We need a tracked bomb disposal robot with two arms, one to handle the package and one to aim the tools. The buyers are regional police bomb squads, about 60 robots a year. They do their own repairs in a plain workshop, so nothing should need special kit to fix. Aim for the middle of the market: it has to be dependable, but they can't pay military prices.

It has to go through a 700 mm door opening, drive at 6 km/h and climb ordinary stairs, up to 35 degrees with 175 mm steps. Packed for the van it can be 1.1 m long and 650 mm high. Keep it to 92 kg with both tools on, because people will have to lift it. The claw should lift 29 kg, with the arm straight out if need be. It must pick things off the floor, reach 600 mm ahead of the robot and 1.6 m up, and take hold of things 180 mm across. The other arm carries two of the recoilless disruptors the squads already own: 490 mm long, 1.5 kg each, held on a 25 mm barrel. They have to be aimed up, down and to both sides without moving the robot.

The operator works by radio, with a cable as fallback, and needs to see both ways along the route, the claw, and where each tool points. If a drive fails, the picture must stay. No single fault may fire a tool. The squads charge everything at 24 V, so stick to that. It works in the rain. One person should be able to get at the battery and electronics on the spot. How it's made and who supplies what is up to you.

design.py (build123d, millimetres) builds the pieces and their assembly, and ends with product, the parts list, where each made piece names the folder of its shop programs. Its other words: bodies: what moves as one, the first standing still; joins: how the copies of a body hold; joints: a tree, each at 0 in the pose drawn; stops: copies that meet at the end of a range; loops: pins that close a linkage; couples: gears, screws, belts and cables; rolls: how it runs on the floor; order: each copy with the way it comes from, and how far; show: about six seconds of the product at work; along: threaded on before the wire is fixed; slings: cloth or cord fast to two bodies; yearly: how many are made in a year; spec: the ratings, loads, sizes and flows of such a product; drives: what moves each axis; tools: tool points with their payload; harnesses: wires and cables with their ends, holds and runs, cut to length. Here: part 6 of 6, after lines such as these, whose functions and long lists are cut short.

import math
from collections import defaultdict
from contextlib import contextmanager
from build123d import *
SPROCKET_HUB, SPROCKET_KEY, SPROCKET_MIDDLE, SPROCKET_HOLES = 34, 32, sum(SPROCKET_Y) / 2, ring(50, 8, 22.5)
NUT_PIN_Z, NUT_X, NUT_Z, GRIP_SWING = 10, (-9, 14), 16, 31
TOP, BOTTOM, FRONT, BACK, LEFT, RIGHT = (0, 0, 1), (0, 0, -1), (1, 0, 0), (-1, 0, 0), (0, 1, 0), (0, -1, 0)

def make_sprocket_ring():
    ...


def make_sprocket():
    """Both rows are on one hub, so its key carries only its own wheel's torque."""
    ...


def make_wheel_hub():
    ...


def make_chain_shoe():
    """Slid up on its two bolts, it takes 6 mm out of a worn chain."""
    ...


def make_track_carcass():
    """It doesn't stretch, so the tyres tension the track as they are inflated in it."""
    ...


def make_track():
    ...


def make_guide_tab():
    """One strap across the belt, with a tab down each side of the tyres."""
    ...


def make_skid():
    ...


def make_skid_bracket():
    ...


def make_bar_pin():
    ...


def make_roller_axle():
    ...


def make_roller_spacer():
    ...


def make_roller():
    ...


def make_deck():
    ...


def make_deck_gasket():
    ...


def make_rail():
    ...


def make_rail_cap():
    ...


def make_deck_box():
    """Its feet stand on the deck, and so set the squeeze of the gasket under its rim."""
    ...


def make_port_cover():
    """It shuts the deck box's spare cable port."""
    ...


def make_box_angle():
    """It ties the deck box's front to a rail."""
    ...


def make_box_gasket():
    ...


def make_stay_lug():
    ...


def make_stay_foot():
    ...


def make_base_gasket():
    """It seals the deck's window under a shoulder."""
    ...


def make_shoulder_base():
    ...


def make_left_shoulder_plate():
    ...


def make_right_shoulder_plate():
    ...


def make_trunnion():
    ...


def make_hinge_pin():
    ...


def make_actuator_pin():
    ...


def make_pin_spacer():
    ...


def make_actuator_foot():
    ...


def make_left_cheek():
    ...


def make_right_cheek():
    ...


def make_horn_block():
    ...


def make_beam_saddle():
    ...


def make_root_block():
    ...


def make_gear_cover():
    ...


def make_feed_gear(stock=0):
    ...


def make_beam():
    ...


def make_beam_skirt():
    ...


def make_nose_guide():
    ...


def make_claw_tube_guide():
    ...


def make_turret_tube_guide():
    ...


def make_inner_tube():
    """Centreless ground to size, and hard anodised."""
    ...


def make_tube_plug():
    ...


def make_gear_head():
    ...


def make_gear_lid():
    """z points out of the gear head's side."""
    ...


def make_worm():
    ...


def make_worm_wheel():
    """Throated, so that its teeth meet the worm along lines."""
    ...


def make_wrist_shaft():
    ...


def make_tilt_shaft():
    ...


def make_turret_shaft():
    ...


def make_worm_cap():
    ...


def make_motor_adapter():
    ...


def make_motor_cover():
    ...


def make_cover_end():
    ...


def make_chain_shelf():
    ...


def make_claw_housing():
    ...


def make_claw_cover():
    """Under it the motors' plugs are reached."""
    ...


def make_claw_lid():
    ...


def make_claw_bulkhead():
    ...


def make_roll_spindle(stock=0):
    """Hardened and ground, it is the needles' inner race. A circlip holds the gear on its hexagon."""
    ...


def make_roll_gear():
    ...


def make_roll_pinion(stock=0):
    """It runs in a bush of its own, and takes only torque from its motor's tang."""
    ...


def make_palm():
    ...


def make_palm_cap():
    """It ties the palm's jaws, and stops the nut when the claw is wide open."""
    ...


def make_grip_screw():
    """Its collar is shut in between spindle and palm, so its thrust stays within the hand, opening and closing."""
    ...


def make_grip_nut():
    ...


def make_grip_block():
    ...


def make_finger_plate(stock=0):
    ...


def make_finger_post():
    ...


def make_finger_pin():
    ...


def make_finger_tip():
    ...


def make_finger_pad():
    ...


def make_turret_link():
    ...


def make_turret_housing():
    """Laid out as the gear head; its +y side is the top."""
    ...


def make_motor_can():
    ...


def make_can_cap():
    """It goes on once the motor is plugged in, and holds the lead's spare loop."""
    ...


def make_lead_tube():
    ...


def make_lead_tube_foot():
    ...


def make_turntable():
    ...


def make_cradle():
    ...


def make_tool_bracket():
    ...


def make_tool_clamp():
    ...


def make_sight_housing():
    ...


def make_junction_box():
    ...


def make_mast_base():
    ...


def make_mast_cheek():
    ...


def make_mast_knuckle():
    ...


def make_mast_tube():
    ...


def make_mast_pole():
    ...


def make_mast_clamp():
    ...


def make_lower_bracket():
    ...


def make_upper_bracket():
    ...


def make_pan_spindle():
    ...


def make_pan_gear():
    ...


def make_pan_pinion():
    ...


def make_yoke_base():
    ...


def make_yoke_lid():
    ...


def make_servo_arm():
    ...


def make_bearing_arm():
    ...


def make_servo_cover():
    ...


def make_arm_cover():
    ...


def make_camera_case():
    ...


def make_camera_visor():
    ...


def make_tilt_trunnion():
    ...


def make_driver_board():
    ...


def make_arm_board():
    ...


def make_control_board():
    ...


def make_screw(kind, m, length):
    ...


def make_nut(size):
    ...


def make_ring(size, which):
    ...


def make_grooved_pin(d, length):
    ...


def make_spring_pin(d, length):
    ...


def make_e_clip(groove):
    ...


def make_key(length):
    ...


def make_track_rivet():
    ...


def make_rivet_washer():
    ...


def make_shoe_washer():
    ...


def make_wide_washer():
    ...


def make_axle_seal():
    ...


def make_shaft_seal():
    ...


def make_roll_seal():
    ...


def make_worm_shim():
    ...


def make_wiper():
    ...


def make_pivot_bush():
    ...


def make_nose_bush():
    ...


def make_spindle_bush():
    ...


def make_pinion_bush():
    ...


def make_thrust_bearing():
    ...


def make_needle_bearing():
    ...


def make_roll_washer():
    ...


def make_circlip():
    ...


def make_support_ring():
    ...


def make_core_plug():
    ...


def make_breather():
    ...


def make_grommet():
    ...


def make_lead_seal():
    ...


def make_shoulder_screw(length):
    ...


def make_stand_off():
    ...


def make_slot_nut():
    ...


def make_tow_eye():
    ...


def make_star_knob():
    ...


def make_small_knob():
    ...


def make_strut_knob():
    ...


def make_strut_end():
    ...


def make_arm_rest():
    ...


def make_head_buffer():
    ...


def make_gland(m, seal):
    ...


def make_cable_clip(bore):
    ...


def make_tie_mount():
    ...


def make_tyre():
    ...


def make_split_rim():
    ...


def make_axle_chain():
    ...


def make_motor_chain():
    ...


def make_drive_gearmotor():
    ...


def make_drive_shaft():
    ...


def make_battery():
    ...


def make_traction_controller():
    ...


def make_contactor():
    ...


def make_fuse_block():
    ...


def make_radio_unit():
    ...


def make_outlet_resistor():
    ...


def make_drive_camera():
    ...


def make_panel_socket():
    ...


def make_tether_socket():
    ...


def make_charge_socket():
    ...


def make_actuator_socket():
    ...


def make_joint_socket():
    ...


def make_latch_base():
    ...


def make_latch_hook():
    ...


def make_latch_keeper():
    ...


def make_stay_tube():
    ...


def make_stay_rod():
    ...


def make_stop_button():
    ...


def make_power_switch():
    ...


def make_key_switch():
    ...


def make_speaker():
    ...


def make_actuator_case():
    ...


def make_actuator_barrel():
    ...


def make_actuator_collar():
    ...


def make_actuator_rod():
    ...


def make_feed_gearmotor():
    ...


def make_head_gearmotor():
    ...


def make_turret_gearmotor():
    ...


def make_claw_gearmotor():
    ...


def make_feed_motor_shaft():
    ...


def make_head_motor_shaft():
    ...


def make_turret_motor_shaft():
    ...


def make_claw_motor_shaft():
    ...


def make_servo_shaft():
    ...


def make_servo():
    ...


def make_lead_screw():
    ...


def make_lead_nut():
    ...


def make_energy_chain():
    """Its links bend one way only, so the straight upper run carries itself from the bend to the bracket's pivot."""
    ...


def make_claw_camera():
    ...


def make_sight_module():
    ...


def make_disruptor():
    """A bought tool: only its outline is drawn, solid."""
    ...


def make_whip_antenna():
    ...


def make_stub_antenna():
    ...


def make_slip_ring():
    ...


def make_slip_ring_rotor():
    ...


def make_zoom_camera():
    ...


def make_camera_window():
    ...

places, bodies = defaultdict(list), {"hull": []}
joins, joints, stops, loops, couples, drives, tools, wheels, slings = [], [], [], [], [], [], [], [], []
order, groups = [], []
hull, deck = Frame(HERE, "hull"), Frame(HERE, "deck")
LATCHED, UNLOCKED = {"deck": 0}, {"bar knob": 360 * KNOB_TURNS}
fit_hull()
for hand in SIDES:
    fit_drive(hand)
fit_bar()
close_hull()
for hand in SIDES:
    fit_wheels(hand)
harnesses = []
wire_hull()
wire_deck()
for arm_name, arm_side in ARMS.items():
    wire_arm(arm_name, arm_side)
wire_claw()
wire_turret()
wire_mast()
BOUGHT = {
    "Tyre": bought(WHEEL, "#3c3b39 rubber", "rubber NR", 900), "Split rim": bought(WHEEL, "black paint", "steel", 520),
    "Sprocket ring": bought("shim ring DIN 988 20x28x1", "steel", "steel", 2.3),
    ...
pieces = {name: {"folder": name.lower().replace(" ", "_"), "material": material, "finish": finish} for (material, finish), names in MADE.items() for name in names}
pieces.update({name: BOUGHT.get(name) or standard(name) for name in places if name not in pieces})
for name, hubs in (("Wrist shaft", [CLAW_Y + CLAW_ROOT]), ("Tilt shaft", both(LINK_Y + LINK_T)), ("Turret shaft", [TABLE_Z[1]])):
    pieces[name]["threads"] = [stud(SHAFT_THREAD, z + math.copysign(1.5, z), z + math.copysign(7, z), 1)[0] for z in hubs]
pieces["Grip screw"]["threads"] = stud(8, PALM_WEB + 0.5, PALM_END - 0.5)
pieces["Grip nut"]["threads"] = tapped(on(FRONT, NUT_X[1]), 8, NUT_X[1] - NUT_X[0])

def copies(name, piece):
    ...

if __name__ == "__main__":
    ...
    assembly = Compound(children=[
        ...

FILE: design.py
        *copies("Roller axle", make_roller_axle()),  # Roller axle
        *copies("Roller spacer", make_roller_spacer()),  # Roller spacer
        *copies("Roller", make_roller()),  # Roller
        *copies("Bar pin", make_bar_pin()),  # Bar pin
        *copies("Deck gasket", make_deck_gasket()),  # Deck gasket
        *copies("Deck", make_deck()),  # Deck
        *copies("Rail", make_rail()),  # Rail
        *copies("Rail cap", make_rail_cap()),  # Rail cap
        *copies("Actuator foot", make_actuator_foot()),  # Actuator foot
        *copies("Stay lug", make_stay_lug()),  # Stay lug
        *copies("Stay foot", make_stay_foot()),  # Stay foot
        *copies("Driver board", make_driver_board()),  # Driver board
        *copies("Box gasket", make_box_gasket()),  # Box gasket
        *copies("Deck box", make_deck_box()),  # Deck box
        *copies("Port cover", make_port_cover()),  # Port cover
        *copies("Inner tube", make_inner_tube()),  # Inner tube
        *copies("Claw tube guide", make_claw_tube_guide()),  # Claw tube guide
        *copies("Beam", make_beam()),  # Beam
        *copies("Nose guide", make_nose_guide()),  # Nose guide
        *copies("Root block", make_root_block()),  # Root block
        *copies("Feed gear", make_feed_gear()),  # Feed gear
        *copies("Gear cover", make_gear_cover()),  # Gear cover
        *copies("Tube plug", make_tube_plug()),  # Tube plug
        *copies("Gear head", make_gear_head()),  # Gear head
        *copies("Worm", make_worm()),  # Worm
        *copies("Worm cap", make_worm_cap()),  # Worm cap
        *copies("Wrist shaft", make_wrist_shaft()),  # Wrist shaft
        *copies("Gear lid", make_gear_lid()),  # Gear lid
        *copies("Motor adapter", make_motor_adapter()),  # Motor adapter
        *copies("Motor cover", make_motor_cover()),  # Motor cover
        *copies("Cover end", make_cover_end()),  # Cover end
        *copies("Chain shelf", make_chain_shelf()),  # Chain shelf
        *copies("Beam skirt", make_beam_skirt()),  # Beam skirt
        *copies("Claw housing", make_claw_housing()),  # Claw housing
        *copies("Roll gear", make_roll_gear()),  # Roll gear
        *copies("Roll spindle", make_roll_spindle()),  # Roll spindle
        *copies("Palm", make_palm()),  # Palm
        *copies("Grip screw", make_grip_screw()),  # Grip screw
        *copies("Grip nut", make_grip_nut()),  # Grip nut
        *copies("Finger tip", make_finger_tip()),  # Finger tip
        *copies("Finger pad", make_finger_pad()),  # Finger pad
        *copies("Finger plate", make_finger_plate()),  # Finger plate
        *copies("Finger post", make_finger_post()),  # Finger post
        *copies("Finger pin", make_finger_pin()),  # Finger pin
        *copies("Roll pinion", make_roll_pinion()),  # Roll pinion
        *copies("Claw bulkhead", make_claw_bulkhead()),  # Claw bulkhead
        *copies("Claw lid", make_claw_lid()),  # Claw lid
        *copies("Right cheek", make_right_cheek()),  # Right cheek
        *copies("Beam saddle", make_beam_saddle()),  # Beam saddle
        *copies("Horn block", make_horn_block()),  # Horn block
        *copies("Left cheek", make_left_cheek()),  # Left cheek
        *copies("Trunnion", make_trunnion()),  # Trunnion
        *copies("Right shoulder plate", make_right_shoulder_plate()),  # Right shoulder plate
        *copies("Left shoulder plate", make_left_shoulder_plate()),  # Left shoulder plate
        *copies("Shoulder base", make_shoulder_base()),  # Shoulder base
        *copies("Turret tube guide", make_turret_tube_guide()),  # Turret tube guide
        *copies("Tilt shaft", make_tilt_shaft()),  # Tilt shaft
        *copies("Turret link", make_turret_link()),  # Turret link
        *copies("Turret housing", make_turret_housing()),  # Turret housing
        *copies("Turret shaft", make_turret_shaft()),  # Turret shaft
        *copies("Motor can", make_motor_can()),  # Motor can
        *copies("Can cap", make_can_cap()),  # Can cap
        *copies("Lead tube", make_lead_tube()),  # Lead tube
        *copies("Lead tube foot", make_lead_tube_foot()),  # Lead tube foot
        *copies("Turntable", make_turntable()),  # Turntable
        *copies("Cradle", make_cradle()),  # Cradle
        *copies("Tool bracket", make_tool_bracket()),  # Tool bracket
        *copies("Sight housing", make_sight_housing()),  # Sight housing
        *copies("Junction box", make_junction_box()),  # Junction box
        *copies("Tool clamp", make_tool_clamp()),  # Tool clamp
        *copies("Pin spacer", make_pin_spacer()),  # Pin spacer
        *copies("Actuator pin", make_actuator_pin()),  # Actuator pin
        *copies("Mast knuckle", make_mast_knuckle()),  # Mast knuckle
        *copies("Mast tube", make_mast_tube()),  # Mast tube
        *copies("Lower bracket", make_lower_bracket()),  # Lower bracket
        *copies("Upper bracket", make_upper_bracket()),  # Upper bracket
        *copies("Mast clamp", make_mast_clamp()),  # Mast clamp
        *copies("Mast pole", make_mast_pole()),  # Mast pole
        *copies("Pan spindle", make_pan_spindle()),  # Pan spindle
        *copies("Yoke base", make_yoke_base()),  # Yoke base
        *copies("Pan gear", make_pan_gear()),  # Pan gear
        *copies("Pan pinion", make_pan_pinion()),  # Pan pinion
        *copies("Yoke lid", make_yoke_lid()),  # Yoke lid
        *copies("Servo arm", make_servo_arm()),  # Servo arm
        *copies("Camera case", make_camera_case()),  # Camera case
        *copies("Tilt trunnion", make_tilt_trunnion()),  # Tilt trunnion
        *copies("Bearing arm", make_bearing_arm()),  # Bearing arm
        *copies("Servo cover", make_servo_cover()),  # Servo cover
        *copies("Arm cover", make_arm_cover()),  # Arm cover
        *copies("Camera visor", make_camera_visor()),  # Camera visor
        *copies("Mast cheek", make_mast_cheek()),  # Mast cheek
        *copies("Mast base", make_mast_base()),  # Mast base
        *copies("Control board", make_control_board()),  # Control board
        *copies("Arm board", make_arm_board()),  # Arm board
        *copies("Hinge pin", make_hinge_pin()),  # Hinge pin
        *copies("Wheel hub", make_wheel_hub()),  # Wheel hub
        *copies("Track", make_track()),  # Track
        *copies("Guide tab", make_guide_tab()),  # Guide tab
        *copies("Skid bracket", make_skid_bracket()),  # Skid bracket
        *copies("Skid", make_skid()),  # Skid
        *copies("Box angle", make_box_angle()),  # Box angle
        *copies("Chain shoe", make_chain_shoe()),  # Chain shoe
        *copies("Claw cover", make_claw_cover()),  # Claw cover
        *copies("Grip block", make_grip_block()),  # Grip block
        *copies("Palm cap", make_palm_cap()),  # Palm cap
        *copies("Base gasket", make_base_gasket()),  # Base gasket
        *copies("Sprocket ring", make_sprocket_ring()),  # Sprocket ring
        *copies("Worm wheel", make_worm_wheel()),  # Worm wheel
        *copies("Tow eye", make_tow_eye()),  # Tow eye
        *copies("Drive camera", make_drive_camera()),  # Drive camera
        *copies("Panel socket", make_panel_socket()),  # Panel socket
        *copies("Breather", make_breather()),  # Breather
        *copies("Traction controller", make_traction_controller()),  # Traction controller
        *copies("Contactor", make_contactor()),  # Contactor
        *copies("Fuse block", make_fuse_block()),  # Fuse block
        *copies("Tie mount", make_tie_mount()),  # Tie mount
        *copies("Axle seal", make_axle_seal()),  # Axle seal
        *copies("Key 6x28", make_key(28)),  # Key 6x28
        *copies("Key 6x32", make_key(SPROCKET_KEY)),  # Key 6x32
        *copies("Sprocket", make_sprocket()),  # Sprocket
        *copies("Drive gearmotor", make_drive_gearmotor()),  # Drive gearmotor
        *copies("Drive shaft", make_drive_shaft()),  # Drive shaft
        *copies("Axle chain", make_axle_chain()),  # Axle chain
        *copies("Motor chain", make_motor_chain()),  # Motor chain
        *copies("Battery", make_battery()),  # Battery
        *copies("Small knob", make_small_knob()),  # Small knob
        *copies("Spring pin 3x18", make_spring_pin(3, 18)),  # Spring pin 3x18
        *copies("Grooved pin 5x26", make_grooved_pin(5, 26)),  # Grooved pin 5x26
        *copies("Strut end", make_strut_end()),  # Strut end
        *copies("Wide washer", make_wide_washer()),  # Wide washer
        *copies("Strut knob", make_strut_knob()),  # Strut knob
        *copies("Slot nut", make_slot_nut()),  # Slot nut
        *copies("Arm rest", make_arm_rest()),  # Arm rest
        *copies("Radio unit", make_radio_unit()),  # Radio unit
        *copies("Outlet resistor", make_outlet_resistor()),  # Outlet resistor
        *copies("Grommet", make_grommet()),  # Grommet
        *copies("Gland M12 narrow", make_gland(12, 3)),  # Gland M12 narrow
        *copies("Gland M12", make_gland(12, 3.7)),  # Gland M12
        *copies("Stand off", make_stand_off()),  # Stand off
        *copies("Stop button", make_stop_button()),  # Stop button
        *copies("Power switch", make_power_switch()),  # Power switch
        *copies("Speaker", make_speaker()),  # Speaker
        *copies("Lock nut M12x1.5", make_nut("M12x1.5")),  # Lock nut M12x1.5
        *copies("Lead nut", make_lead_nut()),  # Lead nut
        *copies("Lead screw", make_lead_screw()),  # Lead screw
        *copies("Wiper", make_wiper()),  # Wiper
        *copies("Feed gearmotor", make_feed_gearmotor()),  # Feed gearmotor
        *copies("Feed motor shaft", make_feed_motor_shaft()),  # Feed motor shaft
        *copies("Key 6x18", make_key(18)),  # Key 6x18
        *copies("Head gearmotor", make_head_gearmotor()),  # Head gearmotor
        *copies("Head motor shaft", make_head_motor_shaft()),  # Head motor shaft
        *copies("Cable clip", make_cable_clip(7.4)),  # Cable clip
        *copies("Narrow cable clip", make_cable_clip(6.4)),  # Narrow cable clip
        *copies("Lock nut M4", make_nut("M4")),  # Lock nut M4
        *copies("Energy chain", make_energy_chain()),  # Energy chain
        *copies("Pinion bush", make_pinion_bush()),  # Pinion bush
        *copies("Core plug", make_core_plug()),  # Core plug
        *copies("Spindle bush", make_spindle_bush()),  # Spindle bush
        *copies("Thrust bearing", make_thrust_bearing()),  # Thrust bearing
        *copies("Grip gearmotor", make_claw_gearmotor()),  # Grip gearmotor
        *copies("Grip motor shaft", make_claw_motor_shaft()),  # Grip motor shaft
        *copies("Roll gearmotor", make_claw_gearmotor()),  # Roll gearmotor
        *copies("Roll motor shaft", make_claw_motor_shaft()),  # Roll motor shaft
        *copies("Claw camera", make_claw_camera()),  # Claw camera
        *copies("Pivot bush", make_pivot_bush()),  # Pivot bush
        *copies("Nose bush", make_nose_bush()),  # Nose bush
        *copies("Gland M16", make_gland(16, 7.4)),  # Gland M16
        *copies("Turret gearmotor", make_turret_gearmotor()),  # Turret gearmotor
        *copies("Turret motor shaft", make_turret_motor_shaft()),  # Turret motor shaft
        *copies("Sight module", make_sight_module()),  # Sight module
        *copies("Disruptor", make_disruptor()),  # Disruptor
        *copies("Actuator case", make_actuator_case()),  # Actuator case

        *copies("Actuator barrel", make_actuator_barrel()),  # Actuator barrel
        *copies("Actuator collar", make_actuator_collar()),  # Actuator collar
        *copies("Actuator rod", make_actuator_rod()),  # Actuator rod
        *copies("Star knob", make_star_knob()),  # Star knob
        *copies("Whip antenna", make_whip_antenna()),  # Whip antenna
        *copies("Stub antenna", make_stub_antenna()),  # Stub antenna
        *copies("Slip ring", make_slip_ring()),  # Slip ring
        *copies("Slip ring rotor", make_slip_ring_rotor()),  # Slip ring rotor
        *copies("Servo", make_servo()),  # Servo
        *copies("Servo shaft", make_servo_shaft()),  # Servo shaft
        *copies("Camera window", make_camera_window()),  # Camera window
        *copies("Zoom camera", make_zoom_camera()),  # Zoom camera
        *copies("Shoulder screw 8x8", make_shoulder_screw(8)),  # Shoulder screw 8x8
        *copies("Stay tube", make_stay_tube()),  # Stay tube
        *copies("Stay rod", make_stay_rod()),  # Stay rod
        *copies("Shoulder screw 8x16", make_shoulder_screw(16)),  # Shoulder screw 8x16
        *copies("Latch base", make_latch_base()),  # Latch base
        *copies("Latch hook", make_latch_hook()),  # Latch hook
        *copies("Track rivet", make_track_rivet()),  # Track rivet
        *copies("Tyre", make_tyre()),  # Tyre
        *copies("Split rim", make_split_rim()),  # Split rim
        *copies("Actuator socket", make_actuator_socket()),  # Actuator socket
        *copies("Charge socket", make_charge_socket()),  # Charge socket
        *copies("Circlip 20", make_circlip()),  # Circlip 20
        *copies("Grooved pin 8x20", make_grooved_pin(8, 20)),  # Grooved pin 8x20
        *copies("Head buffer", make_head_buffer()),  # Head buffer
        *copies("Joint socket", make_joint_socket()),  # Joint socket
        *copies("Key switch", make_key_switch()),  # Key switch
        *copies("Latch keeper", make_latch_keeper()),  # Latch keeper
        *copies("Lead seal", make_lead_seal()),  # Lead seal
        *copies("Needle bearing", make_needle_bearing()),  # Needle bearing
        *copies("Rivet washer", make_rivet_washer()),  # Rivet washer
        *copies("Roll seal", make_roll_seal()),  # Roll seal
        *copies("Roll washer", make_roll_washer()),  # Roll washer
        *copies("Support ring", make_support_ring()),  # Support ring
        *copies("Shaft seal", make_shaft_seal()),  # Shaft seal
        *copies("Shoe washer", make_shoe_washer()),  # Shoe washer
        *copies("Tether socket", make_tether_socket()),  # Tether socket
        *copies("Track carcass", make_track_carcass()),  # Track carcass
        *copies("Worm shim", make_worm_shim()),  # Worm shim
        *copies("Bearing 6004 inner", make_ring("6004", "inner")),  # Bearing 6004 inner
        *copies("Bearing 6004 outer", make_ring("6004", "outer")),  # Bearing 6004 outer
        *copies("Bearing 6204 inner", make_ring("6204", "inner")),  # Bearing 6204 inner
        *copies("Bearing 6204 outer", make_ring("6204", "outer")),  # Bearing 6204 outer
        *copies("Bearing 6801 inner", make_ring("6801", "inner")),  # Bearing 6801 inner
        *copies("Bearing 6801 outer", make_ring("6801", "outer")),  # Bearing 6801 outer
        *copies("Bearing 6803 inner", make_ring("6803", "inner")),  # Bearing 6803 inner
        *copies("Bearing 6803 outer", make_ring("6803", "outer")),  # Bearing 6803 outer
        *copies("Bearing 6904 inner", make_ring("6904", "inner")),  # Bearing 6904 inner
        *copies("Bearing 6904 outer", make_ring("6904", "outer")),  # Bearing 6904 outer
        *copies("Bearing 7002 inner", make_ring("7002", "inner")),  # Bearing 7002 inner
        *copies("Bearing 7002 outer", make_ring("7002", "outer")),  # Bearing 7002 outer
        *copies("Bearing 708 inner", make_ring("708", "inner")),  # Bearing 708 inner
        *copies("Bearing 708 outer", make_ring("708", "outer")),  # Bearing 708 outer
        *copies("Button screw M2.5x8", make_screw("Button", 2.5, 8)),  # Button screw M2.5x8
        *copies("Button screw M3x10", make_screw("Button", 3, 10)),  # Button screw M3x10
        *copies("Button screw M3x16", make_screw("Button", 3, 16)),  # Button screw M3x16
        *copies("Button screw M3x6", make_screw("Button", 3, 6)),  # Button screw M3x6
        *copies("Button screw M3x8", make_screw("Button", 3, 8)),  # Button screw M3x8
        *copies("Button screw M4x10", make_screw("Button", 4, 10)),  # Button screw M4x10
        *copies("Button screw M4x12", make_screw("Button", 4, 12)),  # Button screw M4x12
        *copies("Button screw M4x16", make_screw("Button", 4, 16)),  # Button screw M4x16
        *copies("Button screw M4x6", make_screw("Button", 4, 6)),  # Button screw M4x6
        *copies("Button screw M4x8", make_screw("Button", 4, 8)),  # Button screw M4x8
        *copies("Button screw M5x12", make_screw("Button", 5, 12)),  # Button screw M5x12
        *copies("Button screw M5x16", make_screw("Button", 5, 16)),  # Button screw M5x16
        *copies("Button screw M5x20", make_screw("Button", 5, 20)),  # Button screw M5x20
        *copies("Button screw M6x12", make_screw("Button", 6, 12)),  # Button screw M6x12
        *copies("Button screw M6x16", make_screw("Button", 6, 16)),  # Button screw M6x16
        *copies("Button screw M6x20", make_screw("Button", 6, 20)),  # Button screw M6x20
        *copies("Button screw M8x16", make_screw("Button", 8, 16)),  # Button screw M8x16
        *copies("Button screw M8x20", make_screw("Button", 8, 20)),  # Button screw M8x20
        *copies("Cap screw M3x16", make_screw("Cap", 3, 16)),  # Cap screw M3x16
        *copies("Cap screw M3x25", make_screw("Cap", 3, 25)),  # Cap screw M3x25
        *copies("Cap screw M3x30", make_screw("Cap", 3, 30)),  # Cap screw M3x30
        *copies("Cap screw M4x20", make_screw("Cap", 4, 20)),  # Cap screw M4x20
        *copies("Cap screw M4x25", make_screw("Cap", 4, 25)),  # Cap screw M4x25
        *copies("Cap screw M5x16", make_screw("Cap", 5, 16)),  # Cap screw M5x16
        *copies("Cap screw M5x30", make_screw("Cap", 5, 30)),  # Cap screw M5x30
        *copies("Cap screw M6x16", make_screw("Cap", 6, 16)),  # Cap screw M6x16
        *copies("Cap screw M6x20", make_screw("Cap", 6, 20)),  # Cap screw M6x20
        *copies("Cap screw M8x20", make_screw("Cap", 8, 20)),  # Cap screw M8x20
        *copies("Cap screw M8x25", make_screw("Cap", 8, 25)),  # Cap screw M8x25
        *copies("E clip 6", make_e_clip(6)),  # E clip 6
        *copies("E clip 9", make_e_clip(9)),  # E clip 9
        *copies("Hex screw M8x16", make_screw("Hex", 8, 16)),  # Hex screw M8x16
        *copies("Hex screw M8x45", make_screw("Hex", 8, 45)),  # Hex screw M8x45
        *copies("Set screw M3x5", make_screw("Set", 3, 5)),  # Set screw M3x5
        *copies("Set screw M5x10", make_screw("Set", 5, 10)),  # Set screw M5x10
        *copies("Set screw M6x16", make_screw("Set", 6, 16)),  # Set screw M6x16
        *copies("Sunk screw M3x12", make_screw("Sunk", 3, 12)),  # Sunk screw M3x12
        *copies("Sunk screw M3x25", make_screw("Sunk", 3, 25)),  # Sunk screw M3x25
        *copies("Sunk screw M4x12", make_screw("Sunk", 4, 12)),  # Sunk screw M4x12
        *copies("Sunk screw M6x16", make_screw("Sunk", 6, 16)),  # Sunk screw M6x16
        *copies("Sunk screw M6x20", make_screw("Sunk", 6, 20)),  # Sunk screw M6x20
        *copies("Thin nut M12x1", make_nut("M12x1")),  # Thin nut M12x1
        *copies("Thin nut M16x1.5", make_nut("M16x1.5")),  # Thin nut M16x1.5
    ])

product = {
    "name": "Two-arm bomb disposal robot",
    "yearly": 60,
    "pieces": pieces, "bodies": bodies, "joins": joins, "joints": joints, "stops": stops, "loops": loops, "couples": couples,
    "drives": drives, "tools": tools, "slings": slings, "harnesses": harnesses,
    "rolls": {"along": FRONT, "wheels": wheels},
    "order": groups + order,
    "show": [
        {"move": {**LATCHED, "roll": 400, "camera pan": 60, "camera tilt": 20}, "seconds": 1.2},
        {"move": {**LATCHED, "claw shoulder": 15, "wrist": 240, "claw telescope": 300, "grip": GRIP_SWING, "claw roll": 90, "camera pan": -10}, "seconds": 1.8},
        {"move": {**LATCHED, "claw shoulder": 9, "grip": 5}, "seconds": 0.6},
        {"move": {**LATCHED, "claw shoulder": 70, "wrist": 224, "claw telescope": 100, "camera tilt": -25}, "seconds": 1.4},
        {"move": {**LATCHED, "turret shoulder": 35, "turret telescope": 300, "turret tilt": 60, "turret rotation": -25, "camera pan": 15, "camera tilt": 0}, "seconds": 1.6},
    ],
    "spec": {"grams": 89000 + 2 * BOUGHT["Disruptor"]["grams"], "size": [None, 610, None], "volts": 24},
}
